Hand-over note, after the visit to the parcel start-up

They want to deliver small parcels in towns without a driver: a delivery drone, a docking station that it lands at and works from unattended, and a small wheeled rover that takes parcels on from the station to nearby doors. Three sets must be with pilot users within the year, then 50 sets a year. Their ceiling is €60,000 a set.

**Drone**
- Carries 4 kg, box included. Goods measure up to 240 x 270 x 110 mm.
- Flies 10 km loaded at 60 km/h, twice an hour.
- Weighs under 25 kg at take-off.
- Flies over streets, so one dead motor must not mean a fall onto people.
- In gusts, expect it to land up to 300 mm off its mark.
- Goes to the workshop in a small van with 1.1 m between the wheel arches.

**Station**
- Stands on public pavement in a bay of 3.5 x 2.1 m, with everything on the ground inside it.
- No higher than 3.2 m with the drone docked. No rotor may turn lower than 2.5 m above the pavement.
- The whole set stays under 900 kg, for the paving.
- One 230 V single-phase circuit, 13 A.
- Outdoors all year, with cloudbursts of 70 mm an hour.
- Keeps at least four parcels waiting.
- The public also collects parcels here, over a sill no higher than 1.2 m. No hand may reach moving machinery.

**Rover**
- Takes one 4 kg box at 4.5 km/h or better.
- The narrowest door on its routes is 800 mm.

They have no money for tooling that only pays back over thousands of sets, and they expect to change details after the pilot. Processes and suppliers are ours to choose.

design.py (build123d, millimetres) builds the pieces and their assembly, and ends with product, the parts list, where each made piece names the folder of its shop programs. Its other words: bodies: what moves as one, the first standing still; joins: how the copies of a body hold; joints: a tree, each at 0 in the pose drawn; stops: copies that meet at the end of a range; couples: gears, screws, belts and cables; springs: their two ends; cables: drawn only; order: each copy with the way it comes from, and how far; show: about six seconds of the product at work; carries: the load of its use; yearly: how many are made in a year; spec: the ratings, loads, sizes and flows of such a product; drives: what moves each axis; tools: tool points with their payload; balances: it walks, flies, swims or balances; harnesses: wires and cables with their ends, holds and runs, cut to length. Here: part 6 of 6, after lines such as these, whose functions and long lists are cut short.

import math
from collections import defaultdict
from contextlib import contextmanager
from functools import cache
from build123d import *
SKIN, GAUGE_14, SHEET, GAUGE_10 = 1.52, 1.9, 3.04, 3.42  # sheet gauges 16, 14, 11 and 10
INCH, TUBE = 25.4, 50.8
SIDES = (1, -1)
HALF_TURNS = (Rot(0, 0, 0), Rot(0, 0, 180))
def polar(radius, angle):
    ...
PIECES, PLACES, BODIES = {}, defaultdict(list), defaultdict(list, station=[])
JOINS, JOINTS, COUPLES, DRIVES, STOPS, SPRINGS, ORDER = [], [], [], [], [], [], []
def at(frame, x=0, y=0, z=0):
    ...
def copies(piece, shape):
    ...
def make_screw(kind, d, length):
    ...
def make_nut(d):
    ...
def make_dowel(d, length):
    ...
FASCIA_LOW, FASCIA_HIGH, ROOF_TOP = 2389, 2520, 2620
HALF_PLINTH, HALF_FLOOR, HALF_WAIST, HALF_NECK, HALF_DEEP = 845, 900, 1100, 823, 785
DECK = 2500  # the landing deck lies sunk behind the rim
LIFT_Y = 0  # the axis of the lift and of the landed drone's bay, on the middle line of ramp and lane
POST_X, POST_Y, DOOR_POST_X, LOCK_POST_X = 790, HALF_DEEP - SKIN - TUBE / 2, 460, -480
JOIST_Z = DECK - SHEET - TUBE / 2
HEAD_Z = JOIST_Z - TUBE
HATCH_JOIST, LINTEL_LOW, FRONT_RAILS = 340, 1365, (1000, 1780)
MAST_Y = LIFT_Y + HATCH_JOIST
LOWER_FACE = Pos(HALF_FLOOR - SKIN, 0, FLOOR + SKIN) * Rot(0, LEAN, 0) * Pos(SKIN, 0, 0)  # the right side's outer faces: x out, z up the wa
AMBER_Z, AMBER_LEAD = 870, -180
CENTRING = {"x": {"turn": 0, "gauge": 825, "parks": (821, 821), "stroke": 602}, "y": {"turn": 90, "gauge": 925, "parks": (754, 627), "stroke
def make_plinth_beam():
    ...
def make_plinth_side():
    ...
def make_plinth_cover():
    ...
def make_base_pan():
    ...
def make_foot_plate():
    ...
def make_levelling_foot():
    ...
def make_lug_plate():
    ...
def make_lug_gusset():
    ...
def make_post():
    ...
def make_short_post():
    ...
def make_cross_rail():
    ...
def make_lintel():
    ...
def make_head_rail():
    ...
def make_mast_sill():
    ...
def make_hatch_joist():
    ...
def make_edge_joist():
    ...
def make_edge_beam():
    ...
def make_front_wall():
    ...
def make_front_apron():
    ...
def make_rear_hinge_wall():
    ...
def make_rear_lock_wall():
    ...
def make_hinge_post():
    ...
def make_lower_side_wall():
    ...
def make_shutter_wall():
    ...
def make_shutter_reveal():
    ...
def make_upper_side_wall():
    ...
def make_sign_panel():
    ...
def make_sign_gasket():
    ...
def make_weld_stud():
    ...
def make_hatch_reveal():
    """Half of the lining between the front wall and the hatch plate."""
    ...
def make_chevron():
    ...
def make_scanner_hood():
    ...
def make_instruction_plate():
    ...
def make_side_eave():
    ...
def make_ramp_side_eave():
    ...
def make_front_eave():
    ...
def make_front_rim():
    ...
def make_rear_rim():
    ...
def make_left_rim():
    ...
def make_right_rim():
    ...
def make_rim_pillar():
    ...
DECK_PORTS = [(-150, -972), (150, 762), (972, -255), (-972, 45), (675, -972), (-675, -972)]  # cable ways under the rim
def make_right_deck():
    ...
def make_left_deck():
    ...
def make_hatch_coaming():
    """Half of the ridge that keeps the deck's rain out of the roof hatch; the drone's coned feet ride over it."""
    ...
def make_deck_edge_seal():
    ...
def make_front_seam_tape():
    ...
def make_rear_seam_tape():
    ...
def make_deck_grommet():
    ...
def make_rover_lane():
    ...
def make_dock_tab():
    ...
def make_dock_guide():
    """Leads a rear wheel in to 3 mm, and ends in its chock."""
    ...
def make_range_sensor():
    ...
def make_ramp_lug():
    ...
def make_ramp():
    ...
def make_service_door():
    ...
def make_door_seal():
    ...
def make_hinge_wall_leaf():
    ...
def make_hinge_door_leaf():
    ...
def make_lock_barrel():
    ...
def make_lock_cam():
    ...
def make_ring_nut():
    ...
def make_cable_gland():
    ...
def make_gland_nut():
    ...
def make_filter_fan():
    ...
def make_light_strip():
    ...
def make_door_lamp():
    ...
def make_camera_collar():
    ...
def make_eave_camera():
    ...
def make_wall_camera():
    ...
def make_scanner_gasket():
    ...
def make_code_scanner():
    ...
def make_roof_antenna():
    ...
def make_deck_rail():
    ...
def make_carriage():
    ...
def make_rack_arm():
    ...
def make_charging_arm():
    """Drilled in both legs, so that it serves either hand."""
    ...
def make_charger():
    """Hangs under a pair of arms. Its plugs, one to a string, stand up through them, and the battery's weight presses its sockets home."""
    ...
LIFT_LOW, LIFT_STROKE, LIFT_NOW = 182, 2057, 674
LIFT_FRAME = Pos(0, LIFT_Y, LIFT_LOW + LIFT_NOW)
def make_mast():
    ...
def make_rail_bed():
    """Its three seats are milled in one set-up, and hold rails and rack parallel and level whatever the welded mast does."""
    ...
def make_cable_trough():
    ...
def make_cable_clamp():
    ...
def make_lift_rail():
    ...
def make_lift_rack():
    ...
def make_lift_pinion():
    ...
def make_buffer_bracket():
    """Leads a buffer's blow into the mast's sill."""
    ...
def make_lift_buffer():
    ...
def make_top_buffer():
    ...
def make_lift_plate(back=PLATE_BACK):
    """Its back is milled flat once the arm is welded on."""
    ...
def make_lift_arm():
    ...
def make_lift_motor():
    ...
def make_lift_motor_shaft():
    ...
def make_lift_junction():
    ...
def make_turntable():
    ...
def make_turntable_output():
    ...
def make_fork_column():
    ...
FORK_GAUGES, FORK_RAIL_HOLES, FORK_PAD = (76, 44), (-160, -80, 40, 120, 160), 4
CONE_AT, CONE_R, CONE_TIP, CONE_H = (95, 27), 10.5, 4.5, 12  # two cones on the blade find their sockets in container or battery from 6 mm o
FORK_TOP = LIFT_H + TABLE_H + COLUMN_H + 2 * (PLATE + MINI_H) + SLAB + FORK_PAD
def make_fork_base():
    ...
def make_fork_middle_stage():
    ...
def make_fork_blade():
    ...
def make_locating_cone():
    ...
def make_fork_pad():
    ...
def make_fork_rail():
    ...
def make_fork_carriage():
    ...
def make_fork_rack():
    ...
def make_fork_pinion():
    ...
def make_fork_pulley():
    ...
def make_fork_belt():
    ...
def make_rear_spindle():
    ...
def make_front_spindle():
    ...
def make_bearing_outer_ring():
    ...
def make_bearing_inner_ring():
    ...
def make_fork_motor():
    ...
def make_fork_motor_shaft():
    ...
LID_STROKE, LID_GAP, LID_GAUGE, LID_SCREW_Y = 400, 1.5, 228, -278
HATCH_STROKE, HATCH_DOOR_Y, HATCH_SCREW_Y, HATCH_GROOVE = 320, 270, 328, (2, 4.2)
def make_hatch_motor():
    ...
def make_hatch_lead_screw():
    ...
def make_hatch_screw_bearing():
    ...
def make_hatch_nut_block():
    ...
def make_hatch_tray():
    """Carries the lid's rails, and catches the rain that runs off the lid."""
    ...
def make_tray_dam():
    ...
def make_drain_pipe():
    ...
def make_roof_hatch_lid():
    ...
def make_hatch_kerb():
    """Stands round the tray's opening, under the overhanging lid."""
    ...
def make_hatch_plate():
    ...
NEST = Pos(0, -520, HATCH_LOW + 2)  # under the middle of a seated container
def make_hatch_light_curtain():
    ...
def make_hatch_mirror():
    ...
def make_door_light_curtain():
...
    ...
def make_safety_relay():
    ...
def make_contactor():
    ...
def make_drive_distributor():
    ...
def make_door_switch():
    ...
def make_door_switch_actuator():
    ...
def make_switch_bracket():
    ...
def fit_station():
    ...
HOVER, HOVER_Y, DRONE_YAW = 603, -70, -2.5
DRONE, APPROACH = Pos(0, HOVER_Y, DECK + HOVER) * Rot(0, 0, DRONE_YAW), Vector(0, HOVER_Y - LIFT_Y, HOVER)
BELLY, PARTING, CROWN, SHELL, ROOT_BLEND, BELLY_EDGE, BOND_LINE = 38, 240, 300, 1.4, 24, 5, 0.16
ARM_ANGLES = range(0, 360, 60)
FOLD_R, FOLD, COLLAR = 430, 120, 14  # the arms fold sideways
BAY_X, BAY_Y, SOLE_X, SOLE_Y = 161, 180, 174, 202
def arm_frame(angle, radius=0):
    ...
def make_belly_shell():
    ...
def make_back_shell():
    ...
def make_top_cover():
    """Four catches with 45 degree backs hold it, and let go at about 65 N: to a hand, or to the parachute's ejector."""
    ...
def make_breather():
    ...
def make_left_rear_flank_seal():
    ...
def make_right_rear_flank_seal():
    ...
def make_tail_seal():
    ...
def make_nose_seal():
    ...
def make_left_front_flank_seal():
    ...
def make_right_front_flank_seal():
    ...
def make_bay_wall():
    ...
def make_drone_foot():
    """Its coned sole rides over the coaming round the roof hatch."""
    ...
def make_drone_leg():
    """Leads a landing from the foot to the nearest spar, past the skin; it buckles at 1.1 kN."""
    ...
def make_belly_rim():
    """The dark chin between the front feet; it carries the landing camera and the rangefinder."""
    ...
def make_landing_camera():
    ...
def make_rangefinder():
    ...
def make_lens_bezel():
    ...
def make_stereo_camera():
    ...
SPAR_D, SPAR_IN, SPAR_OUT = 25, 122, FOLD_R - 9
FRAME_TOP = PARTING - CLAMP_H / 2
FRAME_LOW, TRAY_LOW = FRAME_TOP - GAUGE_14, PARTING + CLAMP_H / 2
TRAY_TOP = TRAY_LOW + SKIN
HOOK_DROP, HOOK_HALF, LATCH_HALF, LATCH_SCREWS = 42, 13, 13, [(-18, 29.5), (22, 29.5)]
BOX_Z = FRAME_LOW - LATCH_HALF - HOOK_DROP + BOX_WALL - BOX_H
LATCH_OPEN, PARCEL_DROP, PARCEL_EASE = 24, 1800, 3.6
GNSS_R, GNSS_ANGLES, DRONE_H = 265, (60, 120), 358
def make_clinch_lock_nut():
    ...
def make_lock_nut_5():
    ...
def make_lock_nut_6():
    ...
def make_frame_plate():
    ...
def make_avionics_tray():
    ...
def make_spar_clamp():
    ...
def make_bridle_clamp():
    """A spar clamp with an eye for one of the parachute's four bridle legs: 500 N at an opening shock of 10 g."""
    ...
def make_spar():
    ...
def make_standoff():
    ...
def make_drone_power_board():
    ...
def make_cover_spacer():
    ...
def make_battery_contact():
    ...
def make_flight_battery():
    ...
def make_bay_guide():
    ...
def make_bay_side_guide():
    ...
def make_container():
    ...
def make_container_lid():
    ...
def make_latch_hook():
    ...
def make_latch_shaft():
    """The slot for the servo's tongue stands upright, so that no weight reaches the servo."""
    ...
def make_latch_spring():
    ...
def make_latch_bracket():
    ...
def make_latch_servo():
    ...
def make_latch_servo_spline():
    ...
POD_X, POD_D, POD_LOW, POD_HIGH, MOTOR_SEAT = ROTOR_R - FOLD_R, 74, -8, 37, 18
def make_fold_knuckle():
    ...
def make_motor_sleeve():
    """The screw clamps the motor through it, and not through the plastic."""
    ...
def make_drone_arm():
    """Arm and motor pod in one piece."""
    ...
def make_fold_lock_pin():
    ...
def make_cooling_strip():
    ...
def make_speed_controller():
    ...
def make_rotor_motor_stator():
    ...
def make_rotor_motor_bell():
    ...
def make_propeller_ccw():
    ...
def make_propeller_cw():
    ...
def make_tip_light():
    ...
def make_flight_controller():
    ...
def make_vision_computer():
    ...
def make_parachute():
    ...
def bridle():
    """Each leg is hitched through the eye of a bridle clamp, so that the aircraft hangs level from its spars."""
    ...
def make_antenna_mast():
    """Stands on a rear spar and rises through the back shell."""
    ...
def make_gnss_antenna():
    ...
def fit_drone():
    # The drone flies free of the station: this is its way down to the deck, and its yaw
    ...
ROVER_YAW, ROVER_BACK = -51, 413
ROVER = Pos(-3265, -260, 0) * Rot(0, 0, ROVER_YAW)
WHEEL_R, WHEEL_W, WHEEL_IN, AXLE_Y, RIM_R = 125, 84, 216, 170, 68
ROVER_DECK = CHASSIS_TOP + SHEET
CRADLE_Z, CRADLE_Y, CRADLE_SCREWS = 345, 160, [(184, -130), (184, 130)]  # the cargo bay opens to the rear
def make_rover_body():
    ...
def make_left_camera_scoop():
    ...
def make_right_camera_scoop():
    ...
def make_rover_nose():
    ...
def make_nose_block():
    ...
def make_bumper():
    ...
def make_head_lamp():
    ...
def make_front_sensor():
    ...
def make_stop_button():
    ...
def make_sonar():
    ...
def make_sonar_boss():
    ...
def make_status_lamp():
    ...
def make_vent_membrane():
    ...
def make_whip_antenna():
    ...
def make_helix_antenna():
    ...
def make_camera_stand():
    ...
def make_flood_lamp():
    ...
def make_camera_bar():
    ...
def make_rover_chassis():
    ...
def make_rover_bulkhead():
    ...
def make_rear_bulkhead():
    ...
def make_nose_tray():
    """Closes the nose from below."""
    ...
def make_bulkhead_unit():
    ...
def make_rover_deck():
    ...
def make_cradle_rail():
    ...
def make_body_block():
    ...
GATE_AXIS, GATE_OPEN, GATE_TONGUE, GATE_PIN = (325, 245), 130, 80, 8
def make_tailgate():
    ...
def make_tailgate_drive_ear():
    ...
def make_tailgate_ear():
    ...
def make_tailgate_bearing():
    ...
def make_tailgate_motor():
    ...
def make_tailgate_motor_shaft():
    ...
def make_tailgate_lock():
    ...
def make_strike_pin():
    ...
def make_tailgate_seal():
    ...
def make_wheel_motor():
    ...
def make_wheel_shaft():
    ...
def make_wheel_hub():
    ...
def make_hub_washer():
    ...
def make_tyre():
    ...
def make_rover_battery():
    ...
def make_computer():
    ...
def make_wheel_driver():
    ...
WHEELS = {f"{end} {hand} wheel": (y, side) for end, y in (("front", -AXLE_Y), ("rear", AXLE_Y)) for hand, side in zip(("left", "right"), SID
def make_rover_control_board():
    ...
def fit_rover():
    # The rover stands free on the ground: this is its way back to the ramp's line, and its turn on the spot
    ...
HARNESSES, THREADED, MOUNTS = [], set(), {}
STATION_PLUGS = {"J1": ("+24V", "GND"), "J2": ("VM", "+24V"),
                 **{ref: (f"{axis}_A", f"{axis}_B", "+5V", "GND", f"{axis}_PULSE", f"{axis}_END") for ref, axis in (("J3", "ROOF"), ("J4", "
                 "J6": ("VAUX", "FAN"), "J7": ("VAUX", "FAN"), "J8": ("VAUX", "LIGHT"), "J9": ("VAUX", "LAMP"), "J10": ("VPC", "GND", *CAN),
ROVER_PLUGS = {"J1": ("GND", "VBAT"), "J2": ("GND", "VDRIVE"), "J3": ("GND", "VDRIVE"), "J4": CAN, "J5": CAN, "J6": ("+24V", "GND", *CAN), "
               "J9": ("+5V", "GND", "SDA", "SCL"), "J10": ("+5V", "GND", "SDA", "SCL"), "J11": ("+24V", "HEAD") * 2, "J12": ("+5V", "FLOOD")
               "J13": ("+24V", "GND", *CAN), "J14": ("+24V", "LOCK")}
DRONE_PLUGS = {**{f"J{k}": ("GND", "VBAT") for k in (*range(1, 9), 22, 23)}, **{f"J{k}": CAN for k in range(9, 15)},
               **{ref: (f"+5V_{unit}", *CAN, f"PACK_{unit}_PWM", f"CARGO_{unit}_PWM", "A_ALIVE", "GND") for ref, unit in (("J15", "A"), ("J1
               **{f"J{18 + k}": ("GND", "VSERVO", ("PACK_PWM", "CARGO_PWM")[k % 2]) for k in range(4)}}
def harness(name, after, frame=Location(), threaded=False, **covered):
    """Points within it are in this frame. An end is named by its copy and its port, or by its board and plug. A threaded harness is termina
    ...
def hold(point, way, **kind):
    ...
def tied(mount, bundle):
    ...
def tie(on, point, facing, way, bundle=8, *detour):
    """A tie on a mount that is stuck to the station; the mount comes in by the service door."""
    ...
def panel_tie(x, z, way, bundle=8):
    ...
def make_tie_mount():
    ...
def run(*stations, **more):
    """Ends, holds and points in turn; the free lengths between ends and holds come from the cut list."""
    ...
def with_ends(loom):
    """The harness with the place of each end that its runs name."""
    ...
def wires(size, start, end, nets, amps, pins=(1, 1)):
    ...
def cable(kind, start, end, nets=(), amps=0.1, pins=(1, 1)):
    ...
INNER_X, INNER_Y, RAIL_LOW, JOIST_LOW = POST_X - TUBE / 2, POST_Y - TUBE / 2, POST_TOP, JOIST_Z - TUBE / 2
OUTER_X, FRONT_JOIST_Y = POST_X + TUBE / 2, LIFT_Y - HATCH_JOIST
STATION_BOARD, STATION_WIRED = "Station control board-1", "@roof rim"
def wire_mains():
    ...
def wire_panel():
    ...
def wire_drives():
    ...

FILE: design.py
def wire_auxiliaries():
    with harness("Auxiliaries", STATION_WIRED, threaded=True):
        loads = {"J3": "Hatch motor-2", "J4": "Hatch motor-1", "J5": "Shutter motor-1", "J6": "Filter fan-1", "J7": "Filter fan-2", "J8": "Light strip-1", "J9": "Door lamp-1"}
        start = panel_tie(40, 1790, "z", 16)
        for ref, load in loads.items():
            nets = STATION_PLUGS[ref]
            run(f"{STATION_BOARD}:{ref}", start)
            cable("6x0.34 cable" if len(nets) > 2 else "2x0.25 cable", f"{STATION_BOARD}:{ref}", f"{load}:in", nets, 1.5 if len(nets) > 2 else 0.6)
        run(start, fan := panel_tie(90, 1960, "z", 16), top := tie("Rear hinge wall-1", (725, HALF_DEEP - SKIN, 2240), "-y", "z", 16), tie("Hatch joist-1", (660, MAST_Y, JOIST_LOW), "-z", "y", 12),
            roof := tie("Hatch joist-2", (660, FRONT_JOIST_Y, JOIST_LOW), "-z", "y", 12), front := tie("Cross rail-3", (520, -INNER_Y, HEAD_Z), "+y", "x"),
            tie("Front wall-1", (HATCH_SCREW_Y, SKIN - HALF_DEEP, 2150), "+y", "z", 6), tie("Hatch plate-1", (HATCH_SCREW_Y, SHEET - INNER_Y, 1750), "+y", "z", 6), "Hatch motor-1:in")
        run(fan, "Filter fan-1:in")
        run(front, (460, -POST_Y, RAIL_LOW - 20), (490, -870, 2400), "Light strip-1:in")
        run(roof, *(tie("Hatch joist-2", (x, FRONT_JOIST_Y - TUBE / 2, JOIST_Z), "-y", "x", 6, (0, 0, -150)) for x in (400, -150)), (-290, FRONT_JOIST_Y, JOIST_LOW - 20), (-250, LIFT_Y + LID_SCREW_Y, JOIST_Z), "Hatch motor-2:in")
        run(top, *(tie("Cross rail-4", (x, INNER_Y, HEAD_Z), "-y", "x", 10) for x in (560, 0, -560)), left := tie("Post-4", (-POST_X, INNER_Y, 2270), "-y", "z", 10),
            tie("Post-4", (-POST_X, INNER_Y, 1900), "-y", "z"), low := tie("Post-4", (-POST_X, INNER_Y, 1550), "-y", "z"), (-930, 640, 1350), "Shutter motor-1:in")
        run(left, "Filter fan-2:in")
        wall = HALF_TURNS[1] * LOWER_FACE
        run(low, (-960, 720, 1300), *(hold(at(wall, -SKIN - 2.4, y, AMBER_Z), "y", by="tape", on="Shutter wall-1") for y in (-560, -300)), "Door lamp-1:in")
    with harness("Data", STATION_WIRED, threaded=True):
        links = {"lan 1": ("Cat6", "Wall camera-1"), "lan 2": ("Cat6", "Eave camera-1"), "usb 4": ("USB cable", "Code scanner-1"), "aerial 3": ("coax", "Roof antenna-1"), "aerial 4": ("coax", "Roof antenna-2")}
        start = hold(at(PANEL_FRAME, -60, 1990, 110), "z")
        for socket, (kind, unit) in links.items():
            run(f"Computer-1:{socket}", start)
            cable(kind, f"Computer-1:{socket}", f"{unit}:in")
        run(start, tie("Rear hinge wall-1", (530, HALF_DEEP - SKIN, 2240), "-y", "z", 12), tie("Hatch joist-1", (520, MAST_Y, JOIST_LOW), "-z", "y", 12),
            right := tie("Hatch joist-2", (300, FRONT_JOIST_Y, JOIST_LOW), "-z", "y", 12), middle := tie("Cross rail-3", (100, -INNER_Y, HEAD_Z), "+y", "x", 12),
            left := tie("Cross rail-3", (-300, -INNER_Y, HEAD_Z), "+y", "x"), tie("Cross rail-2", (-420, -INNER_Y, FRONT_RAILS[1]), "+y", "z", 4, (500, 200, 0)), (-380, -POST_Y, 1640), "Code scanner-1:in")
        run(middle, (0, -680, 2300), "Wall camera-1:in")
        run(left, (-500, -POST_Y, RAIL_LOW - 30), (-660, -870, 2410), "Eave camera-1:in")
        for k, (fork, (x, y)) in enumerate(zip((right, left), DECK_PORTS[4:])):
            run(fork, tie("Cross rail-3", (0.9 * x, -INNER_Y, HEAD_Z), "+y", "z", 3, (250 - x, 0, -100)), (x, -POST_Y - 20, JOIST_LOW + 12), (x, y + 40, JOIST_LOW - 15), (x, y, JOIST_Z), (x, y, DECK + 45),
                hold((x, y + 50, ROOF_TOP - SKIN - 1.5), "y", by="tape", on="Front rim-1"), (x, y + 100, ROOF_TOP - 35), f"Roof antenna-{k + 1}:in")


def wire_station():
    wire_mains()
    wire_panel()
    wire_drives()
    wire_auxiliaries()


# Rover rails. The battery is charged and switched on at the rear bulkhead.
#   25.6 V, 15 A: battery, board; through the board's relay as VDRIVE to the two wheel drivers, which run the four motors,
#   read their Hall encoders and lift their brakes. Stop button and bumper lie in the relay's coil circuit.
#   24 V, 3 A, fused on the board: computer, head lamps, the tailgate's motor (orders over CAN) and its lock. 5 V, 3.5 A: sonars and small lamps. The cameras hang on the computer's USB.
ROVER_BOARD = "Rover control board-1"


def wire_rover():
    on_deck, on_body = MOUNTS["Rover deck-1"], MOUNTS["Rover body-1"]
    with harness("Rover battery", "Rover battery-1", ROVER):
        run("Rover battery-1:out", (70, 60, 245), f"{ROVER_BOARD}:J1")
        wires("AWG14 silicone", "Rover battery-1:out", f"{ROVER_BOARD}:J1", ROVER_PLUGS["J1"], 14)
    with harness("Rover charging", "Rover battery-1", ROVER, cover="twisted"):
        run("Charge socket-1:in", "Rover battery-1:charge")
        wires("AWG16 silicone", "Charge socket-1:in", "Rover battery-1:charge", ("GND", "VCHARGE"), 8)
    with harness("Rover power button", "Rover battery-1", ROVER, cover="twisted"):
        run("Power button-1:in", "Rover battery-1:switch")
        wires("AWG22", "Power button-1:in", "Rover battery-1:switch", ("ON_A", "ON_B"), 0.02)
    with harness("Rover computer", "Rover battery-1", ROVER):
        run(f"{ROVER_BOARD}:J6", (85, 0, 195), tied(MOUNTS["Rover battery-1"][0], 4), (-85, -35, 200), "Computer-2:supply", cover="twisted")
        wires("AWG22", f"{ROVER_BOARD}:J6", "Computer-2:supply", ROVER_PLUGS["J6"], 1.3)
    for k, (supply, bus, way) in enumerate((("J2", "J4", -1), ("J3", "J5", 1)), 1):
        with harness(f"Wheel driver {k}", "Rover battery-1", ROVER):
            first, second = tied(MOUNTS["Rover chassis-1"][k - 1], 6), hold((70, way * 150, 235), "x")
            run(first, second)
            for ref, socket, size, amps in ((supply, "supply", "AWG16 silicone", 7), (bus, "bus", "AWG24", 0)):
                run(f"{ROVER_BOARD}:{ref}", first, cover="twisted")
                run(second, f"Wheel driver-{k}:{socket}", cover="twisted")
                wires(size, f"{ROVER_BOARD}:{ref}", f"Wheel driver-{k}:{socket}", ROVER_PLUGS[ref], amps)
    for k, socket in enumerate(("Wheel driver-1:b", "Wheel driver-1:a", "Wheel driver-2:a", "Wheel driver-2:b"), 1):
        with harness(f"Wheel motor {k}", "Rover battery-1", ROVER):
            run(socket, f"Wheel motor-{k}:in", cover="sleeve")
            wires("AWG18 silicone", socket, f"Wheel motor-{k}:in", [f"PHASE_{phase}" for phase in "UVW"], 4)
            wires("AWG24 silicone", socket, f"Wheel motor-{k}:in", ("+5V", "GND", "HALL_A", "HALL_B", "HALL_C", "BRAKE_A", "BRAKE_B"), 0.3, (4, 4))
    with harness("Rover nose", "@rover deck", ROVER, cover="sleeve"):
        deck, fork = tied(on_deck[0], 5), hold((0, -330, 225), "z")
        run(deck, (30, -320, ROVER_DECK + 5), fork)
        for ref in ("J8", "J11"):
            run(f"{ROVER_BOARD}:{ref}", (110, -130, 265), deck)
        for ref, pin, unit in (("J11", 1, "Head lamp-1"), ("J11", 3, "Head lamp-2"), ("J8", 1, "Bumper-1")):
            run(fork, f"{unit}:in")
            wires("AWG22", f"{ROVER_BOARD}:{ref}", f"{unit}:in", ROVER_PLUGS[ref][:2], 0.15, (pin, 1))
    with harness("Rover body", "@rover body", ROVER, cover="twisted"):
        deck = tied(on_deck[1], 6)
        for ref in ("J9", "J10", "J12"):
            run(f"{ROVER_BOARD}:{ref}", (145, -130, 275), deck)
        for side, ref, sonars in ((1, "J9", (1, 3, 4, 7)), (-1, "J10", (2, 5, 6, 8))):
            chain = [f"{ROVER_BOARD}:{ref}", *(f"Sonar-{k}:bus" for k in sonars)]
            run(deck, (side * 170, -320, 330), *chain[1:3], tied(on_body[side < 0], 3), *chain[3:])
            for start, end in zip(chain, chain[1:]):
                wires("AWG26", start, end, ROVER_PLUGS[ref], 0.1)
        run(deck, "Status lamp-1:in")
        run(deck, tied(on_body[2], 3), head := hold((4, -350, 515), "z"))
        wires("AWG26", f"{ROVER_BOARD}:J12", "Status lamp-1:in", ROVER_PLUGS["J12"][4:], 0.02, (5, 1))
        for k, side in enumerate(SIDES):
            run(head, (side * 3, -351, 533), (side * 20, -366, 534), f"Flood lamp-{k + 1}:in")
            wires("AWG26", f"{ROVER_BOARD}:J12", f"Flood lamp-{k + 1}:in", ROVER_PLUGS["J12"][:2], 0.2, (2 * k + 1, 1))
    with harness("Rover stop", "@rover body", ROVER):
        run(f"{ROVER_BOARD}:J7", (140, -65, 270), tied(on_deck[3], 3), tied(on_deck[4], 3), "Stop button-2:in")
        wires("AWG22", f"{ROVER_BOARD}:J7", "Stop button-2:in", ROVER_PLUGS["J7"], 0.05)
    with harness("Tailgate", "Tailgate motor-1", ROVER, threaded=True, cover="sleeve"):
        run(f"{ROVER_BOARD}:J13", (100, -65, 270), tied(on_deck[5], 5), "Tailgate motor-1:in")
        wires("AWG22", f"{ROVER_BOARD}:J13", "Tailgate motor-1:in", ROVER_PLUGS["J13"], 0.7)
    with harness("Rover tail", "@rover body", ROVER):
        run(f"{ROVER_BOARD}:J14", (90, -90, 285), (-150, -70, 300), front := tied(on_deck[6], 6), cover="twisted")
        run("Computer-2:usb 5", (-160, -55, 265), front, rear := tied(on_deck[7], 6), "Rear sensor-1:in")
        run(rear, (-205, 255, 400), "Tailgate lock-1:in", cover="twisted")
        wires("AWG22", f"{ROVER_BOARD}:J14", "Tailgate lock-1:in", ROVER_PLUGS["J14"], 0.25)
        cable("USB cable", "Computer-2:usb 5", "Rear sensor-1:in")
    with harness("Rover data", "@rover body", ROVER):
        deck = tied(on_deck[2], 13)
        low, fork = hold((-145, -75, 262), "z"), hold((-60, -310, 380), "z")
        run(low, (-135, -130, 310), deck, fork, cover="spiral")
        for kind, socket, units in (("USB cable", "usb", ("Camera bar-1", "Front sensor-1", "Stereo camera-1", "Stereo camera-2")), ("coax", "aerial", ("Whip antenna-1", "Whip antenna-2", "Helix antenna-1", "Helix antenna-2"))):
            for k, unit in enumerate(units, 1):
                run(f"Computer-2:{socket} {k}", low)
                run(fork, f"{unit}:in")
                cable(kind, f"Computer-2:{socket} {k}", f"{unit}:in")


# Drone rails. 44.4 V, 44 A in a loaded hover and 84 A at the rotors' rated torque: both strings, each by two pairs of leads, feed one bus on the board, so either
#   alone keeps all six rotors turning. The speed controllers run the sensorless motors and the tip lights and take orders over CAN.
#   Three 2 A fuses on the bus feed the vision computer and two 5 V, 3.5 A converters, one for each flight controller. The latch servos hang on the second through
#   a resettable fuse, and a selector gives them the first controller's pulses while it reports alive, else the second's.
#   The parachute has its own cell, and stops the motors before it fires.
DRONE_BOARD = "Drone power board-1"


def wire_drone():
    for k, angle in enumerate(ARM_ANGLES):
        esc, light = f"Speed controller-{k + 1}", "Green tip light-1" if angle == 180 else f"White tip light-{k + (angle < 180)}"
        with harness(f"Arm {k + 1}", f"@arm {k + 1}", DRONE * arm_frame(angle)):
            fork = hold((102, 0, 0), "x")
            for ref, size, amps, pin in ((f"J{3 + k}", "AWG14 silicone", 14, 1), (f"J{9 + k}", "AWG28 silicone", 0, 3)):
                run(f"{DRONE_BOARD}:{ref}", fork)
                wires(size, f"{DRONE_BOARD}:{ref}", f"{esc}:in", DRONE_PLUGS[ref], amps, (1, pin))
            run(fork, (SPAR_IN + 10, 0, 0), (SPAR_OUT - 10, 0, 0), (FOLD_R + 10, 0, -3), f"{esc}:in")
        with harness(f"Motor {k + 1}", light, DRONE * arm_frame(angle, FOLD_R)):
            run(f"{esc}:motor", (150, 4, 3), f"Rotor motor stator-{k + 1}:in")
            wires("AWG12 silicone", f"{esc}:motor", f"Rotor motor stator-{k + 1}:in", [f"PHASE_{phase}" for phase in "UVW"], 18)
        with harness(f"Tip light {k + 1}", light, DRONE * arm_frame(angle, FOLD_R)):
            run(f"{esc}:lamp", (130, -6, 16), (POD_X - 30, -8, 3), (POD_X, 0, 2), f"{light}:in")
            wires("AWG28 silicone", f"{esc}:lamp", f"{light}:in", ("+5V", "GND"), 0.2)
    for k, turn in enumerate(HALF_TURNS, 1):
        for pair, ref in (("a", f"J{k}"), ("b", f"J{21 + k}")):
            with harness(f"Battery string {k}{pair}", "@battery latch 2", DRONE * turn):
                run(f"Battery contact-{k}:{pair}", f"{DRONE_BOARD}:{ref}")
                wires("AWG12 silicone", f"Battery contact-{k}:{pair}", f"{DRONE_BOARD}:{ref}", DRONE_PLUGS[ref], 21)
        for servo, ref, spot, points in ((5 - 2 * k, f"J{23 - 2 * k}", (120, -66), [(150, -86, FRAME_LOW - 2)]),
                                         (2 * k, f"J{16 + 2 * k}", (38, 112), [(68, 150, FRAME_TOP + 12)])):
            with harness(f"Latch servo {servo}", "@battery latch 2", DRONE * turn, cover="twisted"):
                run(f"{DRONE_BOARD}:{ref}", hold((*spot, FRAME_TOP + 1.3), "yx"[servo % 2], by="glue", on="Frame plate-1"), *points, f"Latch servo-{servo}:in")
                wires("AWG28 silicone", f"{DRONE_BOARD}:{ref}", f"Latch servo-{servo}:in", DRONE_PLUGS[ref], 0.5)
    for ref, end in (("J15", "Flight controller-1:bus"), ("J16", "Flight controller-2:bus"), ("J17", "Vision computer-1:supply")):
        with harness(f"Avionics {ref}", "Vision computer-1", DRONE):
            run(f"{DRONE_BOARD}:{ref}", end)
            wires("AWG28 silicone", f"{DRONE_BOARD}:{ref}", end, DRONE_PLUGS[ref], 0.6)
    with harness("Parachute", "Vision computer-1", DRONE):
        run("Parachute-1:in", (105, 30, TRAY_TOP + 24), "Flight controller-1:aux")
        wires("AWG28 silicone", "Parachute-1:in", "Flight controller-1:aux", ("CUT", "TX", "RX", "GND"), 0.02)
    with harness("Rangefinder", "Vision computer-1", DRONE):
        run("Flight controller-2:aux", (-135, -70, TRAY_TOP + 4), (-155, -85, FRAME_LOW - 8), (-178, -115, 205), (-170, -165, 200), (-115, -192, 170), hold((-60, -BAY_Y - 4.2, 95), "z", by="tape", on="Bay wall-2"), "Rangefinder-1:in")
        wires("AWG28 silicone", "Flight controller-2:aux", "Rangefinder-1:in", ("+5V", "TX", "RX", "GND"), 0.1)
    with harness("Drone cameras", "Vision computer-1", DRONE):
        fork = hold((0, -185.5, FRAME_TOP + 2 * LATCH_HALF + 3.2), "y", by="glue", on="Latch bracket-4")
        for k, unit in enumerate(("Stereo camera-3", "Landing camera-1", "Stereo camera-4"), 1):
            run(f"Vision computer-1:usb {k}", fork, f"{unit}:in")
            cable("slim USB cable", f"Vision computer-1:usb {k}", f"{unit}:in")
    for k, side in enumerate(SIDES, 1):
        with harness(f"GNSS {k}", f"GNSS antenna-{k}", DRONE, threaded=True):
            mast = [(side * x, y, z) for r, z in ((GNSS_R - 70, TRAY_TOP + 6), (GNSS_R - 15, PARTING + 20), (GNSS_R, PARTING + 40)) for x, y in [polar(r, GNSS_ANGLES[0])]]
            run(f"Flight controller-{k}:aerial", (side * 132, 70, TRAY_TOP + 8), *mast, f"GNSS antenna-{k}:in")
            cable("slim coax", f"Flight controller-{k}:aerial", f"GNSS antenna-{k}:in")


# The cut list: the free lengths of each harness, in the order of its runs
FREE_LENGTHS = {
    "Mains": [85, 640, 61, 130, 170],
    "Supplies": [90, 130, 67, 110, 105, 80],
    "Chargers": [360, 335, 425, 365, 365, 460, 395, 415, 275, 310, 145, 180, 180, 180, 135, 135, 135, 135],
    "Panel": [140, 270, 100, 115, 155, 150, 130, 220, 160, 130, 105],
    "Station computer": [245],
    "Stop circuit": [120, 560, 260, 255, 600, 310, 455, 530, 415, 415, 425, 235, 135, 325, 215, 270, 480],
    "Hatch guards": [620, 385, 940, 240, 155, 265, 520, 190, 59],
    "Drives": [175, 445, 310, 305, 475, 640, 430, 455, 455, 615, 180, 1335, 390, 590, 580, 735, 510, 465, 380, 1450, 135],
    "Lift motor": [335],
    "Turntable": [210, 45],
    "Fork": [405, 410],
    "Auxiliaries": [225, 210, 195, 190, 190, 190, 190, 185, 300, 550, 705, 470, 390, 420, 105, 245, 300, 305, 570, 400, 295, 580, 580, 315, 385, 365, 455, 285, 595, 270,
        140],
    "Data": [125, 125, 175, 190, 175, 320, 545, 745, 495, 415, 750, 515, 300, 540, 585, 510, 110, 355, 510, 125],
    "Rover battery": [220],
    "Rover charging": [235],
    "Rover power button": [235],
    "Rover computer": [195, 160],
    "Wheel driver 1": [190, 180, 110, 155, 85],
    "Wheel driver 2": [155, 140, 95, 170, 120],
    "Wheel motor 1": [130],
    "Wheel motor 2": [130],
    "Wheel motor 3": [135],
    "Wheel motor 4": [135],
    "Rover nose": [130, 385, 350, 270, 270, 105],
    "Rover body": [350, 345, 345, 215, 255, 275, 270, 95, 475, 255, 275, 270, 95, 195, 210, 140, 90, 90],
    "Rover stop": [320, 180, 260],
    "Tailgate": [350, 250],
    "Rover tail": [585, 250, 180, 190, 270],
    "Rover data": [225, 140, 120, 185, 125, 115, 130, 385, 140, 245, 135, 310, 130, 200, 140, 325, 150, 225],
    "Arm 1": [27, 45, 455],
    "Motor 1": [88],
    "Tip light 1": [215],
    "Arm 2": [27, 45, 430],
    "Motor 2": [88],
    "Tip light 2": [215],
    "Arm 3": [27, 45, 430],
    "Motor 3": [88],
    "Tip light 3": [215],
    "Arm 4": [27, 45, 430],
    "Motor 4": [88],
    "Tip light 4": [215],
    "Arm 5": [27, 45, 580],
    "Motor 5": [88],
    "Tip light 5": [215],
    "Arm 6": [27, 45, 455],
    "Motor 6": [88],
    "Tip light 6": [215],
    "Battery string 1a": [30],
    "Battery string 1b": [30],
    "Latch servo 3": [80, 85],
    "Latch servo 2": [95, 80],
    "Battery string 2a": [30],
    "Battery string 2b": [30],
    "Latch servo 1": [80, 85],
    "Latch servo 4": [95, 80],
    "Avionics J15": [45],
    "Avionics J16": [45],
    "Avionics J17": [70],
    "Parachute": [115],
    "Rangefinder": [420, 90],
    "Drone cameras": [60, 215, 55, 240, 60, 215],
    "GNSS 1": [325],
    "GNSS 2": [360],
}


# ======================================================================================================================
# The product
# ======================================================================================================================
fit_station()
fit_rover()
fit_drone()
wire_rover()
wire_drone()

def show():
    """A parcel is offered at the front hatch while the drone lands; the lift takes the drone's parcel down to the rover's door, and the rover opens for it."""
    under_drone, under_nest = (level - LIFT_LOW - LIFT_NOW - FORK_TOP for level in (DECK + BOX_Z, NEST.position.Z - CONE_H))
    hooks = [f"cargo latch {k}" for k in (1, 2)]
    scenes = [({"lift": under_nest, "drone.turn": -DRONE_YAW, "drone.slide": -100, "rover.slide": 150}, 0.4, True),
              ({"fork reach": (LIFT_Y - NEST.position.Y) / 2, "drone.slide": -250, "rover.slide": 300}, 0.5, True),
              ({"fork reach": 0, "drone.slide": -APPROACH.length, "rover.slide": ROVER_BACK}, 0.7, True),
              ({"front hatch": HATCH_STROKE, **{f"centring {axis}": size["stroke"] - 1 for axis, size in CENTRING.items()}, "rover.turn": -90 - ROVER_YAW}, 0.8, False),
              ({"front hatch": 0, "roof hatch": LID_STROKE}, 0.4, False),
              ({"lift": under_drone}, 0.6, False),
              ({"lift": under_drone + PARCEL_EASE, "parcel.slide": -PARCEL_EASE}, 0.1, False),
              (dict.fromkeys(hooks, LATCH_OPEN), 0.2, False),
              ({"lift": under_drone - PARCEL_DROP, "parcel.slide": PARCEL_DROP}, 0.9, False),
              ({"fork turn": -90, "parcel.turn": 90, "roof hatch": 0, "centring x": 0, "centring y": 0, "tailgate": GATE_OPEN}, 0.6, False),
              *((curtain_pose(k / 2), 0.06, True) for k in range(1, 2 * SHUTTER_RISE + 1))]
    steps, pose, spin = [], {}, 0
    for move, seconds, rotors_run in scenes:
        pose.update(move)
        spin += 1500 * seconds * rotors_run
        swing = math.radians(pose.get("rover.turn", 0)) * (WHEEL_IN + WHEEL_W / 2)
        wheels = {name: math.degrees((swing * side + pose["rover.slide"]) / -WHEEL_R) for name, (_, side) in WHEELS.items()}
        steps.append({"move": {**move, **wheels, **{f"rotor {k + 1}": spin for k in range(len(ARM_ANGLES))}}, "seconds": seconds, "steady": rotors_run})
    return steps


if __name__ == "__main__":
    assembly = Compound(children=[
        *copies("Plinth beam", make_plinth_beam()),  # Plinth beam
        *copies("Base pan", make_base_pan()),  # Base pan
        *copies("Mast sill", make_mast_sill()),  # Mast sill
        *copies("Plinth side", make_plinth_side()),  # Plinth side
        *copies("Lug gusset", make_lug_gusset()),  # Lug gusset
        *copies("Lug plate", make_lug_plate()),  # Lug plate
        *copies("Foot plate", make_foot_plate()),  # Foot plate
        *copies("Plinth cover", make_plinth_cover()),  # Plinth cover
        *copies("Rover lane", make_rover_lane()),  # Rover lane
        *copies("Ramp lug", make_ramp_lug()),  # Ramp lug
        *copies("Post", make_post()),  # Post
        *copies("Hinge post", make_hinge_post()),  # Hinge post
        *copies("Lintel", make_lintel()),  # Lintel
        *copies("Short post", make_short_post()),  # Short post
        *copies("Rack arm", make_rack_arm()),  # Rack arm
        *copies("Charging arm", make_charging_arm()),  # Charging arm
        *copies("Cross rail", make_cross_rail()),  # Cross rail
        *copies("Hatch plate", make_hatch_plate()),  # Hatch plate
        *copies("Hatch reveal", make_hatch_reveal()),  # Hatch reveal
        *copies("Hatch shelf", make_hatch_shelf()),  # Hatch shelf
        *copies("Hatch box", make_hatch_box()),  # Hatch box
        *copies("Nest rail", make_nest_rail()),  # Nest rail
        *copies("Nest stop", make_nest_stop()),  # Nest stop
        *copies("Electrics panel", make_electrics_panel()),  # Electrics panel
        *copies("Earth stud", make_weld_stud()),  # Earth stud
        *copies("Switch bracket", make_switch_bracket()),  # Switch bracket
        *copies("Mast", make_mast()),  # Mast
        *copies("Head rail", make_head_rail()),  # Head rail
        *copies("Hatch joist", make_hatch_joist()),  # Hatch joist
        *copies("Hatch tray", make_hatch_tray()),  # Hatch tray
        *copies("Edge joist", make_edge_joist()),  # Edge joist
        *copies("Edge beam", make_edge_beam()),  # Edge beam
        *copies("Front apron", make_front_apron()),  # Front apron
        *copies("Front wall", make_front_wall()),  # Front wall
        *copies("Weld stud", make_weld_stud()),  # Weld stud
        *copies("Rear hinge wall", make_rear_hinge_wall()),  # Rear hinge wall
        *copies("Lower side wall", make_lower_side_wall()),  # Lower side wall
        *copies("Upper side wall", make_upper_side_wall()),  # Upper side wall
        *copies("Side eave", make_side_eave()),  # Side eave
        *copies("Rear lock wall", make_rear_lock_wall()),  # Rear lock wall
        *copies("Shutter wall", make_shutter_wall()),  # Shutter wall
        *copies("Ramp side eave", make_ramp_side_eave()),  # Ramp side eave
        *copies("Front eave", make_front_eave()),  # Front eave
        *copies("Shutter reveal", make_shutter_reveal()),  # Shutter reveal
        *copies("Levelling foot", make_levelling_foot()),  # Levelling foot
        *copies("Cable gland", make_cable_gland()),  # Cable gland
        *copies("Gland nut", make_gland_nut()),  # Gland nut
        *copies("Filter fan", make_filter_fan()),  # Filter fan
        *copies("Code scanner", make_code_scanner()),  # Code scanner
        *copies("Scanner gasket", make_scanner_gasket()),  # Scanner gasket
        *copies("Chevron", make_chevron()),  # Chevron
        *copies("Scanner hood", make_scanner_hood()),  # Scanner hood
        *copies("Instruction plate", make_instruction_plate()),  # Instruction plate
        *copies("Wall camera", make_wall_camera()),  # Wall camera
        *copies("Light strip", make_light_strip()),  # Light strip
        *copies("Eave camera", make_eave_camera()),  # Eave camera
        *copies("Camera collar", make_camera_collar()),  # Camera collar
        *copies("Shutter drum", make_shutter_drum()),  # Shutter drum
        *copies("Curtain hanger", make_curtain_hanger()),  # Curtain hanger
        *copies("Drum plug", make_drum_plug()),  # Drum plug
        *copies("Shutter motor", make_shutter_motor()),  # Shutter motor
        *copies("Shutter drive wheel", make_shutter_drive_wheel()),  # Shutter drive wheel
        *copies("Shutter crown", make_shutter_crown()),  # Shutter crown
        *copies("Slat", make_slat()),  # Slat
        *copies("Bottom seal", make_bottom_seal()),  # Bottom seal
        *copies("Drum stub axle", make_drum_stub_axle()),  # Drum stub axle
        *copies("Rear shutter cheek", make_rear_shutter_cheek()),  # Rear shutter cheek
        *copies("Shutter guide", make_shutter_guide()),  # Shutter guide
        *copies("Guide pile strip", make_guide_pile_strip()),  # Guide pile strip
        *copies("Front shutter cheek", make_front_shutter_cheek()),  # Front shutter cheek
        *copies("Door light curtain", make_door_light_curtain()),  # Door light curtain
        *copies("Door mirror", make_door_mirror()),  # Door mirror
        *copies("Dock guide", make_dock_guide()),  # Dock guide
        *copies("Dock tab", make_dock_tab()),  # Dock tab
        *copies("Range sensor", make_range_sensor()),  # Range sensor
        *copies("Ring nut M22", make_ring_nut()),  # Ring nut M22
        *copies("Charger", make_charger()),  # Charger
        *copies("Flight battery", make_flight_battery()),  # Flight battery
        *copies("Container", make_container()),  # Container
        *copies("Container lid", make_container_lid()),  # Container lid
        *copies("Top buffer", make_top_buffer()),  # Top buffer
        *copies("Rail bed", make_rail_bed()),  # Rail bed
        *copies("Lift rack", make_lift_rack()),  # Lift rack
        *copies("Lift rail", make_lift_rail()),  # Lift rail
        *copies("Carriage", make_carriage()),  # Carriage
        *copies("Buffer bracket", make_buffer_bracket()),  # Buffer bracket
        *copies("Lift buffer", make_lift_buffer()),  # Lift buffer
        *copies("Cable trough", make_cable_trough()),  # Cable trough
        *copies("Cable clamp", make_cable_clamp()),  # Cable clamp
        *copies("Lift plate", make_lift_plate()),  # Lift plate
        *copies("Lift arm", make_lift_arm()),  # Lift arm
        *copies("Lift motor", make_lift_motor()),  # Lift motor
        *copies("Lift motor shaft", make_lift_motor_shaft()),  # Lift motor shaft
        *copies("Lift pinion", make_lift_pinion()),  # Lift pinion
        *copies("Lift junction", make_lift_junction()),  # Lift junction
        *copies("Turntable", make_turntable()),  # Turntable
        *copies("Turntable output", make_turntable_output()),  # Turntable output
        *copies("Fork column", make_fork_column()),  # Fork column
        *copies("Fork base", make_fork_base()),  # Fork base
        *copies("Fork rack", make_fork_rack()),  # Fork rack
        *copies("Fork motor", make_fork_motor()),  # Fork motor
        *copies("Fork motor shaft", make_fork_motor_shaft()),  # Fork motor shaft
        *copies("Fork pinion", make_fork_pinion()),  # Fork pinion
        *copies("Fork rail", make_fork_rail()),  # Fork rail
        *copies("Fork carriage", make_fork_carriage()),  # Fork carriage
        *copies("Fork middle stage", make_fork_middle_stage()),  # Fork middle stage
        *copies("Bearing outer ring", make_bearing_outer_ring()),  # Bearing outer ring
        *copies("Bearing inner ring", make_bearing_inner_ring()),  # Bearing inner ring
        *copies("Rear spindle", make_rear_spindle()),  # Rear spindle
        *copies("Fork pulley", make_fork_pulley()),  # Fork pulley
        *copies("Front spindle", make_front_spindle()),  # Front spindle
        *copies("Fork belt", make_fork_belt()),  # Fork belt
        *copies("Fork blade", make_fork_blade()),  # Fork blade
        *copies("Locating cone", make_locating_cone()),  # Locating cone
        *copies("Fork pad", make_fork_pad()),  # Fork pad
        *copies("Hatch mirror", make_hatch_mirror()),  # Hatch mirror
        *copies("Hatch light curtain", make_hatch_light_curtain()),  # Hatch light curtain
        *copies("Hatch motor", make_hatch_motor()),  # Hatch motor
        *copies("Hatch lead screw", make_hatch_lead_screw()),  # Hatch lead screw
        *copies("Hatch nut block", make_hatch_nut_block()),  # Hatch nut block
        *copies("Hatch screw bearing", make_hatch_screw_bearing()),  # Hatch screw bearing
        *copies("Hatch door", make_hatch_door()),  # Hatch door
        *copies("Hatch door arm", make_hatch_door_arm()),  # Hatch door arm
        *copies("Safety edge", make_safety_edge()),  # Safety edge
        *copies("Tie mount", make_tie_mount()),  # Tie mount
        *copies("Hatch guide", make_hatch_guide()),  # Hatch guide
        *copies("Hatch kerb", make_hatch_kerb()),  # Hatch kerb
        *copies("Tray dam", make_tray_dam()),  # Tray dam
        *copies("Deck rail", make_deck_rail()),  # Deck rail
        *copies("Roof hatch lid", make_roof_hatch_lid()),  # Roof hatch lid
        *copies("DIN rail", make_din_rail()),  # DIN rail
        *copies("48 V supply", make_supply_48()),  # 48 V supply
        *copies("24 V supply", make_supply_24()),  # 24 V supply
        *copies("Mains distributor", make_mains_distributor()),  # Mains distributor
        *copies("Circuit breaker", make_circuit_breaker()),  # Circuit breaker
        *copies("Drive distributor", make_drive_distributor()),  # Drive distributor
        *copies("Contactor", make_contactor()),  # Contactor
        *copies("Safety relay", make_safety_relay()),  # Safety relay
        *copies("Lock nut M6", make_lock_nut_6()),  # Lock nut M6
        *copies("Standoff", make_standoff()),  # Standoff
        *copies("Station control board", make_station_control_board()),  # Station control board
        *copies("Computer", make_computer()),  # Computer
        *copies("Stop button", make_stop_button()),  # Stop button
        *copies("Door switch", make_door_switch()),  # Door switch
        *copies("Drain pipe", make_drain_pipe()),  # Drain pipe
        *copies("Deck edge seal", make_deck_edge_seal()),  # Deck edge seal
        *copies("Right deck", make_right_deck()),  # Right deck
        *copies("Left deck", make_left_deck()),  # Left deck
        *copies("Front seam tape", make_front_seam_tape()),  # Front seam tape
        *copies("Rear seam tape", make_rear_seam_tape()),  # Rear seam tape
        *copies("Hatch coaming", make_hatch_coaming()),  # Hatch coaming
        *copies("Deck grommet", make_deck_grommet()),  # Deck grommet
        *copies("Rim pillar", make_rim_pillar()),  # Rim pillar
        *copies("Centring bar x", make_centring_bar_x()),  # Centring bar x
        *copies("Bar shoe", make_bar_shoe()),  # Bar shoe
        *copies("Shoulder screw", make_shoulder_screw()),  # Shoulder screw
        *copies("Floating shoe", make_floating_shoe()),  # Floating shoe
        *copies("Bar pad", make_bar_pad()),  # Bar pad
        *copies("Centring motor", make_centring_motor()),  # Centring motor
        *copies("Centring motor shaft", make_centring_motor_shaft()),  # Centring motor shaft
        *copies("Centring motor bracket", make_centring_motor_bracket()),  # Centring motor bracket
        *copies("Coupling", make_coupling()),  # Coupling
        *copies("Right-hand ball screw x", make_ball_screw_x()),  # Right-hand ball screw x
        *copies("Right-hand ball nut block", make_ball_nut_block()),  # Right-hand ball nut block
        *copies("Ball screw bearing", make_ball_screw_bearing()),  # Ball screw bearing
        *copies("Left-hand ball screw x", make_ball_screw_x()),  # Left-hand ball screw x
        *copies("Left-hand ball nut block", make_ball_nut_block()),  # Left-hand ball nut block
        *copies("Centring bar y", make_centring_bar_y()),  # Centring bar y
        *copies("Right-hand ball screw y", make_ball_screw_y()),  # Right-hand ball screw y
        *copies("Left-hand ball screw y", make_ball_screw_y()),  # Left-hand ball screw y
        *copies("Rear rim", make_rear_rim()),  # Rear rim
        *copies("Left rim", make_left_rim()),  # Left rim
        *copies("Right rim", make_right_rim()),  # Right rim
        *copies("Front rim", make_front_rim()),  # Front rim
        *copies("Roof antenna", make_roof_antenna()),  # Roof antenna
        *copies("Sign panel", make_sign_panel()),  # Sign panel
        *copies("Sign gasket", make_sign_gasket()),  # Sign gasket
        *copies("Door lamp", make_door_lamp()),  # Door lamp
        *copies("Door seal", make_door_seal()),  # Door seal
        *copies("Service door", make_service_door()),  # Service door
        *copies("Lock barrel", make_lock_barrel()),  # Lock barrel
        *copies("Lock cam", make_lock_cam()),  # Lock cam
        *copies("Door switch actuator", make_door_switch_actuator()),  # Door switch actuator
        *copies("Hinge wall leaf", make_hinge_wall_leaf()),  # Hinge wall leaf
        *copies("Hinge door leaf", make_hinge_door_leaf()),  # Hinge door leaf
        *copies("Ramp", make_ramp()),  # Ramp
        *copies("Rover chassis", make_rover_chassis()),  # Rover chassis
        *copies("Rover bulkhead", make_rover_bulkhead()),  # Rover bulkhead
        *copies("Rear bulkhead", make_rear_bulkhead()),  # Rear bulkhead
        *copies("Nose tray", make_nose_tray()),  # Nose tray
        *copies("Charge socket", make_bulkhead_unit()),  # Charge socket
        *copies("Power button", make_bulkhead_unit()),  # Power button
        *copies("Wheel motor", make_wheel_motor()),  # Wheel motor
        *copies("Wheel shaft", make_wheel_shaft()),  # Wheel shaft
        *copies("Wheel hub", make_wheel_hub()),  # Wheel hub
        *copies("Tyre", make_tyre()),  # Tyre
        *copies("Hub washer", make_hub_washer()),  # Hub washer
        *copies("Rover control board", make_rover_control_board()),  # Rover control board
        *copies("Wheel driver", make_wheel_driver()),  # Wheel driver
        *copies("Rover battery", make_rover_battery()),  # Rover battery
        *copies("Rover deck", make_rover_deck()),  # Rover deck
        *copies("Rover nose", make_rover_nose()),  # Rover nose
        *copies("Nose block", make_nose_block()),  # Nose block
        *copies("Bumper", make_bumper()),  # Bumper
        *copies("Head lamp", make_head_lamp()),  # Head lamp
        *copies("Cradle rail", make_cradle_rail()),  # Cradle rail
        *copies("Rover body", make_rover_body()),  # Rover body
        *copies("Left camera scoop", make_left_camera_scoop()),  # Left camera scoop
        *copies("Stereo camera", make_stereo_camera()),  # Stereo camera
        *copies("Right camera scoop", make_right_camera_scoop()),  # Right camera scoop
        *copies("Sonar boss", make_sonar_boss()),  # Sonar boss
        *copies("Sonar", make_sonar()),  # Sonar
        *copies("Status lamp", make_status_lamp()),  # Status lamp
        *copies("Front sensor", make_front_sensor()),  # Front sensor
        *copies("Rear sensor", make_front_sensor()),  # Rear sensor
        *copies("Tailgate lock", make_tailgate_lock()),  # Tailgate lock
        *copies("Vent membrane", make_vent_membrane()),  # Vent membrane
        *copies("Whip antenna", make_whip_antenna()),  # Whip antenna
        *copies("Helix antenna", make_helix_antenna()),  # Helix antenna
        *copies("Camera stand", make_camera_stand()),  # Camera stand
        *copies("Camera bar", make_camera_bar()),  # Camera bar
        *copies("Body block", make_body_block()),  # Body block
        *copies("Flood lamp", make_flood_lamp()),  # Flood lamp
        *copies("Tailgate seal", make_tailgate_seal()),  # Tailgate seal
        *copies("Tailgate", make_tailgate()),  # Tailgate
        *copies("Tailgate drive ear", make_tailgate_drive_ear()),  # Tailgate drive ear
        *copies("Tailgate ear", make_tailgate_ear()),  # Tailgate ear
        *copies("Strike pin", make_strike_pin()),  # Strike pin
        *copies("Tailgate motor", make_tailgate_motor()),  # Tailgate motor
        *copies("Tailgate motor shaft", make_tailgate_motor_shaft()),  # Tailgate motor shaft
        *copies("Tailgate bearing", make_tailgate_bearing()),  # Tailgate bearing
        *copies("Belly shell", make_belly_shell()),  # Belly shell
        *copies("Drone leg", make_drone_leg()),  # Drone leg
        *copies("Drone foot", make_drone_foot()),  # Drone foot
        *copies("Bay wall", make_bay_wall()),  # Bay wall
        *copies("Belly rim", make_belly_rim()),  # Belly rim
        *copies("Landing camera", make_landing_camera()),  # Landing camera
        *copies("Rangefinder", make_rangefinder()),  # Rangefinder
        *copies("Lens bezel", make_lens_bezel()),  # Lens bezel
        *copies("Frame plate", make_frame_plate()),  # Frame plate
        *copies("Drone power board", make_drone_power_board()),  # Drone power board
        *copies("Clinch lock nut", make_clinch_lock_nut()),  # Clinch lock nut
        *copies("Battery contact", make_battery_contact()),  # Battery contact
        *copies("Bay guide", make_bay_guide()),  # Bay guide
        *copies("Bay side guide", make_bay_side_guide()),  # Bay side guide
        *copies("Latch bracket", make_latch_bracket()),  # Latch bracket
        *copies("Latch hook", make_latch_hook()),  # Latch hook
        *copies("Latch spring", make_latch_spring()),  # Latch spring
        *copies("Latch shaft", make_latch_shaft()),  # Latch shaft
        *copies("Latch servo", make_latch_servo()),  # Latch servo
        *copies("Latch servo spline", make_latch_servo_spline()),  # Latch servo spline
        *copies("Spar", make_spar()),  # Spar
        *copies("Spar clamp", make_spar_clamp()),  # Spar clamp
        *copies("Fold knuckle", make_fold_knuckle()),  # Fold knuckle
        *copies("Bridle clamp", make_bridle_clamp()),  # Bridle clamp
        *copies("Drone arm", make_drone_arm()),  # Drone arm
        *copies("Rotor motor stator", make_rotor_motor_stator()),  # Rotor motor stator
        *copies("Rotor motor bell", make_rotor_motor_bell()),  # Rotor motor bell
        *copies("Motor sleeve", make_motor_sleeve()),  # Motor sleeve
        *copies("White tip light", make_tip_light()),  # White tip light
        *copies("Cooling strip", make_cooling_strip()),  # Cooling strip
        *copies("Speed controller", make_speed_controller()),  # Speed controller
        *copies("Lock nut M5", make_lock_nut_5()),  # Lock nut M5
        *copies("Fold lock pin", make_fold_lock_pin()),  # Fold lock pin
        *copies("Propeller CW", make_propeller_cw()),  # Propeller CW
        *copies("Propeller CCW", make_propeller_ccw()),  # Propeller CCW
        *copies("Green tip light", make_tip_light()),  # Green tip light
        *copies("Avionics tray", make_avionics_tray()),  # Avionics tray
        *copies("Cover spacer", make_cover_spacer()),  # Cover spacer
        *copies("Parachute", make_parachute()),  # Parachute
        *copies("Flight controller", make_flight_controller()),  # Flight controller
        *copies("Vision computer", make_vision_computer()),  # Vision computer
        *copies("Nose seal", make_nose_seal()),  # Nose seal
        *copies("Tail seal", make_tail_seal()),  # Tail seal
        *copies("Left front flank seal", make_left_front_flank_seal()),  # Left front flank seal
        *copies("Left rear flank seal", make_left_rear_flank_seal()),  # Left rear flank seal
        *copies("Right front flank seal", make_right_front_flank_seal()),  # Right front flank seal
        *copies("Right rear flank seal", make_right_rear_flank_seal()),  # Right rear flank seal
        *copies("Back shell", make_back_shell()),  # Back shell
        *copies("Breather", make_breather()),  # Breather
        *copies("Antenna mast", make_antenna_mast()),  # Antenna mast
        *copies("GNSS antenna", make_gnss_antenna()),  # GNSS antenna
        *copies("Top cover", make_top_cover()),  # Top cover
        *copies("Button screw M3x10", make_screw("Button screw", 3, 10)),  # Button screw M3x10
        *copies("Button screw M3x16", make_screw("Button screw", 3, 16)),  # Button screw M3x16
        *copies("Button screw M3x8", make_screw("Button screw", 3, 8)),  # Button screw M3x8
        *copies("Button screw M4x10", make_screw("Button screw", 4, 10)),  # Button screw M4x10
        *copies("Button screw M4x12", make_screw("Button screw", 4, 12)),  # Button screw M4x12
        *copies("Button screw M4x6", make_screw("Button screw", 4, 6)),  # Button screw M4x6
        *copies("Button screw M4x8", make_screw("Button screw", 4, 8)),  # Button screw M4x8
        *copies("Button screw M5x10", make_screw("Button screw", 5, 10)),  # Button screw M5x10
        *copies("Button screw M5x12", make_screw("Button screw", 5, 12)),  # Button screw M5x12
        *copies("Button screw M5x8", make_screw("Button screw", 5, 8)),  # Button screw M5x8
        *copies("Button screw M8x12", make_screw("Button screw", 8, 12)),  # Button screw M8x12
        *copies("Cap screw M3x10", make_screw("Cap screw", 3, 10)),  # Cap screw M3x10
        *copies("Cap screw M3x12", make_screw("Cap screw", 3, 12)),  # Cap screw M3x12
        *copies("Cap screw M3x30", make_screw("Cap screw", 3, 30)),  # Cap screw M3x30
        *copies("Cap screw M3x40", make_screw("Cap screw", 3, 40)),  # Cap screw M3x40
        *copies("Cap screw M5x16", make_screw("Cap screw", 5, 16)),  # Cap screw M5x16
        *copies("Cap screw M5x20", make_screw("Cap screw", 5, 20)),  # Cap screw M5x20
        *copies("Cap screw M5x40", make_screw("Cap screw", 5, 40)),  # Cap screw M5x40
        *copies("Cap screw M5x45", make_screw("Cap screw", 5, 45)),  # Cap screw M5x45
        *copies("Countersunk screw M3x8", make_screw("Countersunk screw", 3, 8)),  # Countersunk screw M3x8
        *copies("Countersunk screw M4x10", make_screw("Countersunk screw", 4, 10)),  # Countersunk screw M4x10
        *copies("Countersunk screw M5x10", make_screw("Countersunk screw", 5, 10)),  # Countersunk screw M5x10
        *copies("Countersunk screw M5x16", make_screw("Countersunk screw", 5, 16)),  # Countersunk screw M5x16
        *copies("Countersunk screw M6x20", make_screw("Countersunk screw", 6, 20)),  # Countersunk screw M6x20
        *copies("Dowel 3x6", make_dowel(3, 6)),  # Dowel 3x6
        *copies("Dowel 6x18", make_dowel(6, 18)),  # Dowel 6x18
        *copies("Dowel 8x20", make_dowel(8, 20)),  # Dowel 8x20
        *copies("Nut M12", make_nut(12)),  # Nut M12
        *copies("Nut M16", make_nut(16)),  # Nut M16
        *copies("Nut M6", make_nut(6)),  # Nut M6
        *copies("Nut M8", make_nut(8)),  # Nut M8
        *copies("Set screw M4x10", make_screw("Set screw", 4, 10)),  # Set screw M4x10
        *copies("Tapping screw 2.2x6.5", make_screw("Tapping screw", 2.2, 6.5)),  # Tapping screw 2.2x6.5
        *copies("Tapping screw 2.9x9.5", make_screw("Tapping screw", 2.9, 9.5)),  # Tapping screw 2.9x9.5
        *copies("Tapping screw 3.5x13", make_screw("Tapping screw", 3.5, 13)),  # Tapping screw 3.5x13
        *copies("Tapping screw 3.5x16", make_screw("Tapping screw", 3.5, 16)),  # Tapping screw 3.5x16
        *copies("Tapping screw 3.5x19", make_screw("Tapping screw", 3.5, 19)),  # Tapping screw 3.5x19
    ])

product = {
    "name": "Delivery drone with docking station and rover",
    "yearly": 50,
    "pieces": PIECES,
    "bodies": BODIES,
    "joins": JOINS,
    "joints": JOINTS,
    "stops": STOPS,
    "springs": SPRINGS,
    "cables": bridle(),
    "couples": COUPLES,
    "drives": DRIVES,
    "tools": [{"on": "Fork blade-1", "at": at(LIFT_FRAME, z=FORK_TOP - FORK_PAD), "payload_kg": 4.5},
              {"on": "Frame plate-1", "at": at(DRONE, z=FRAME_LOW), "payload_kg": 4},
              {"on": "Cradle rail-1", "at": at(ROVER, 0, CRADLE_Y, CRADLE_Z), "payload_kg": 4}],
    "balances": True,  # only the drone flies; station and rover stand
    "carries": [{"on": ["Ramp-1"], "newtons": 400}, {"on": ["Right deck-1", "Left deck-1"], "newtons": 350}],  # the laden rover; the laden drone, landing at 2 g
    "spec": {"grams": 770000, "volts": 230, "watts": 2300},
    "harnesses": [with_ends(loom) for loom in HARNESSES],
    "order": ORDER,
    "show": show(),
}
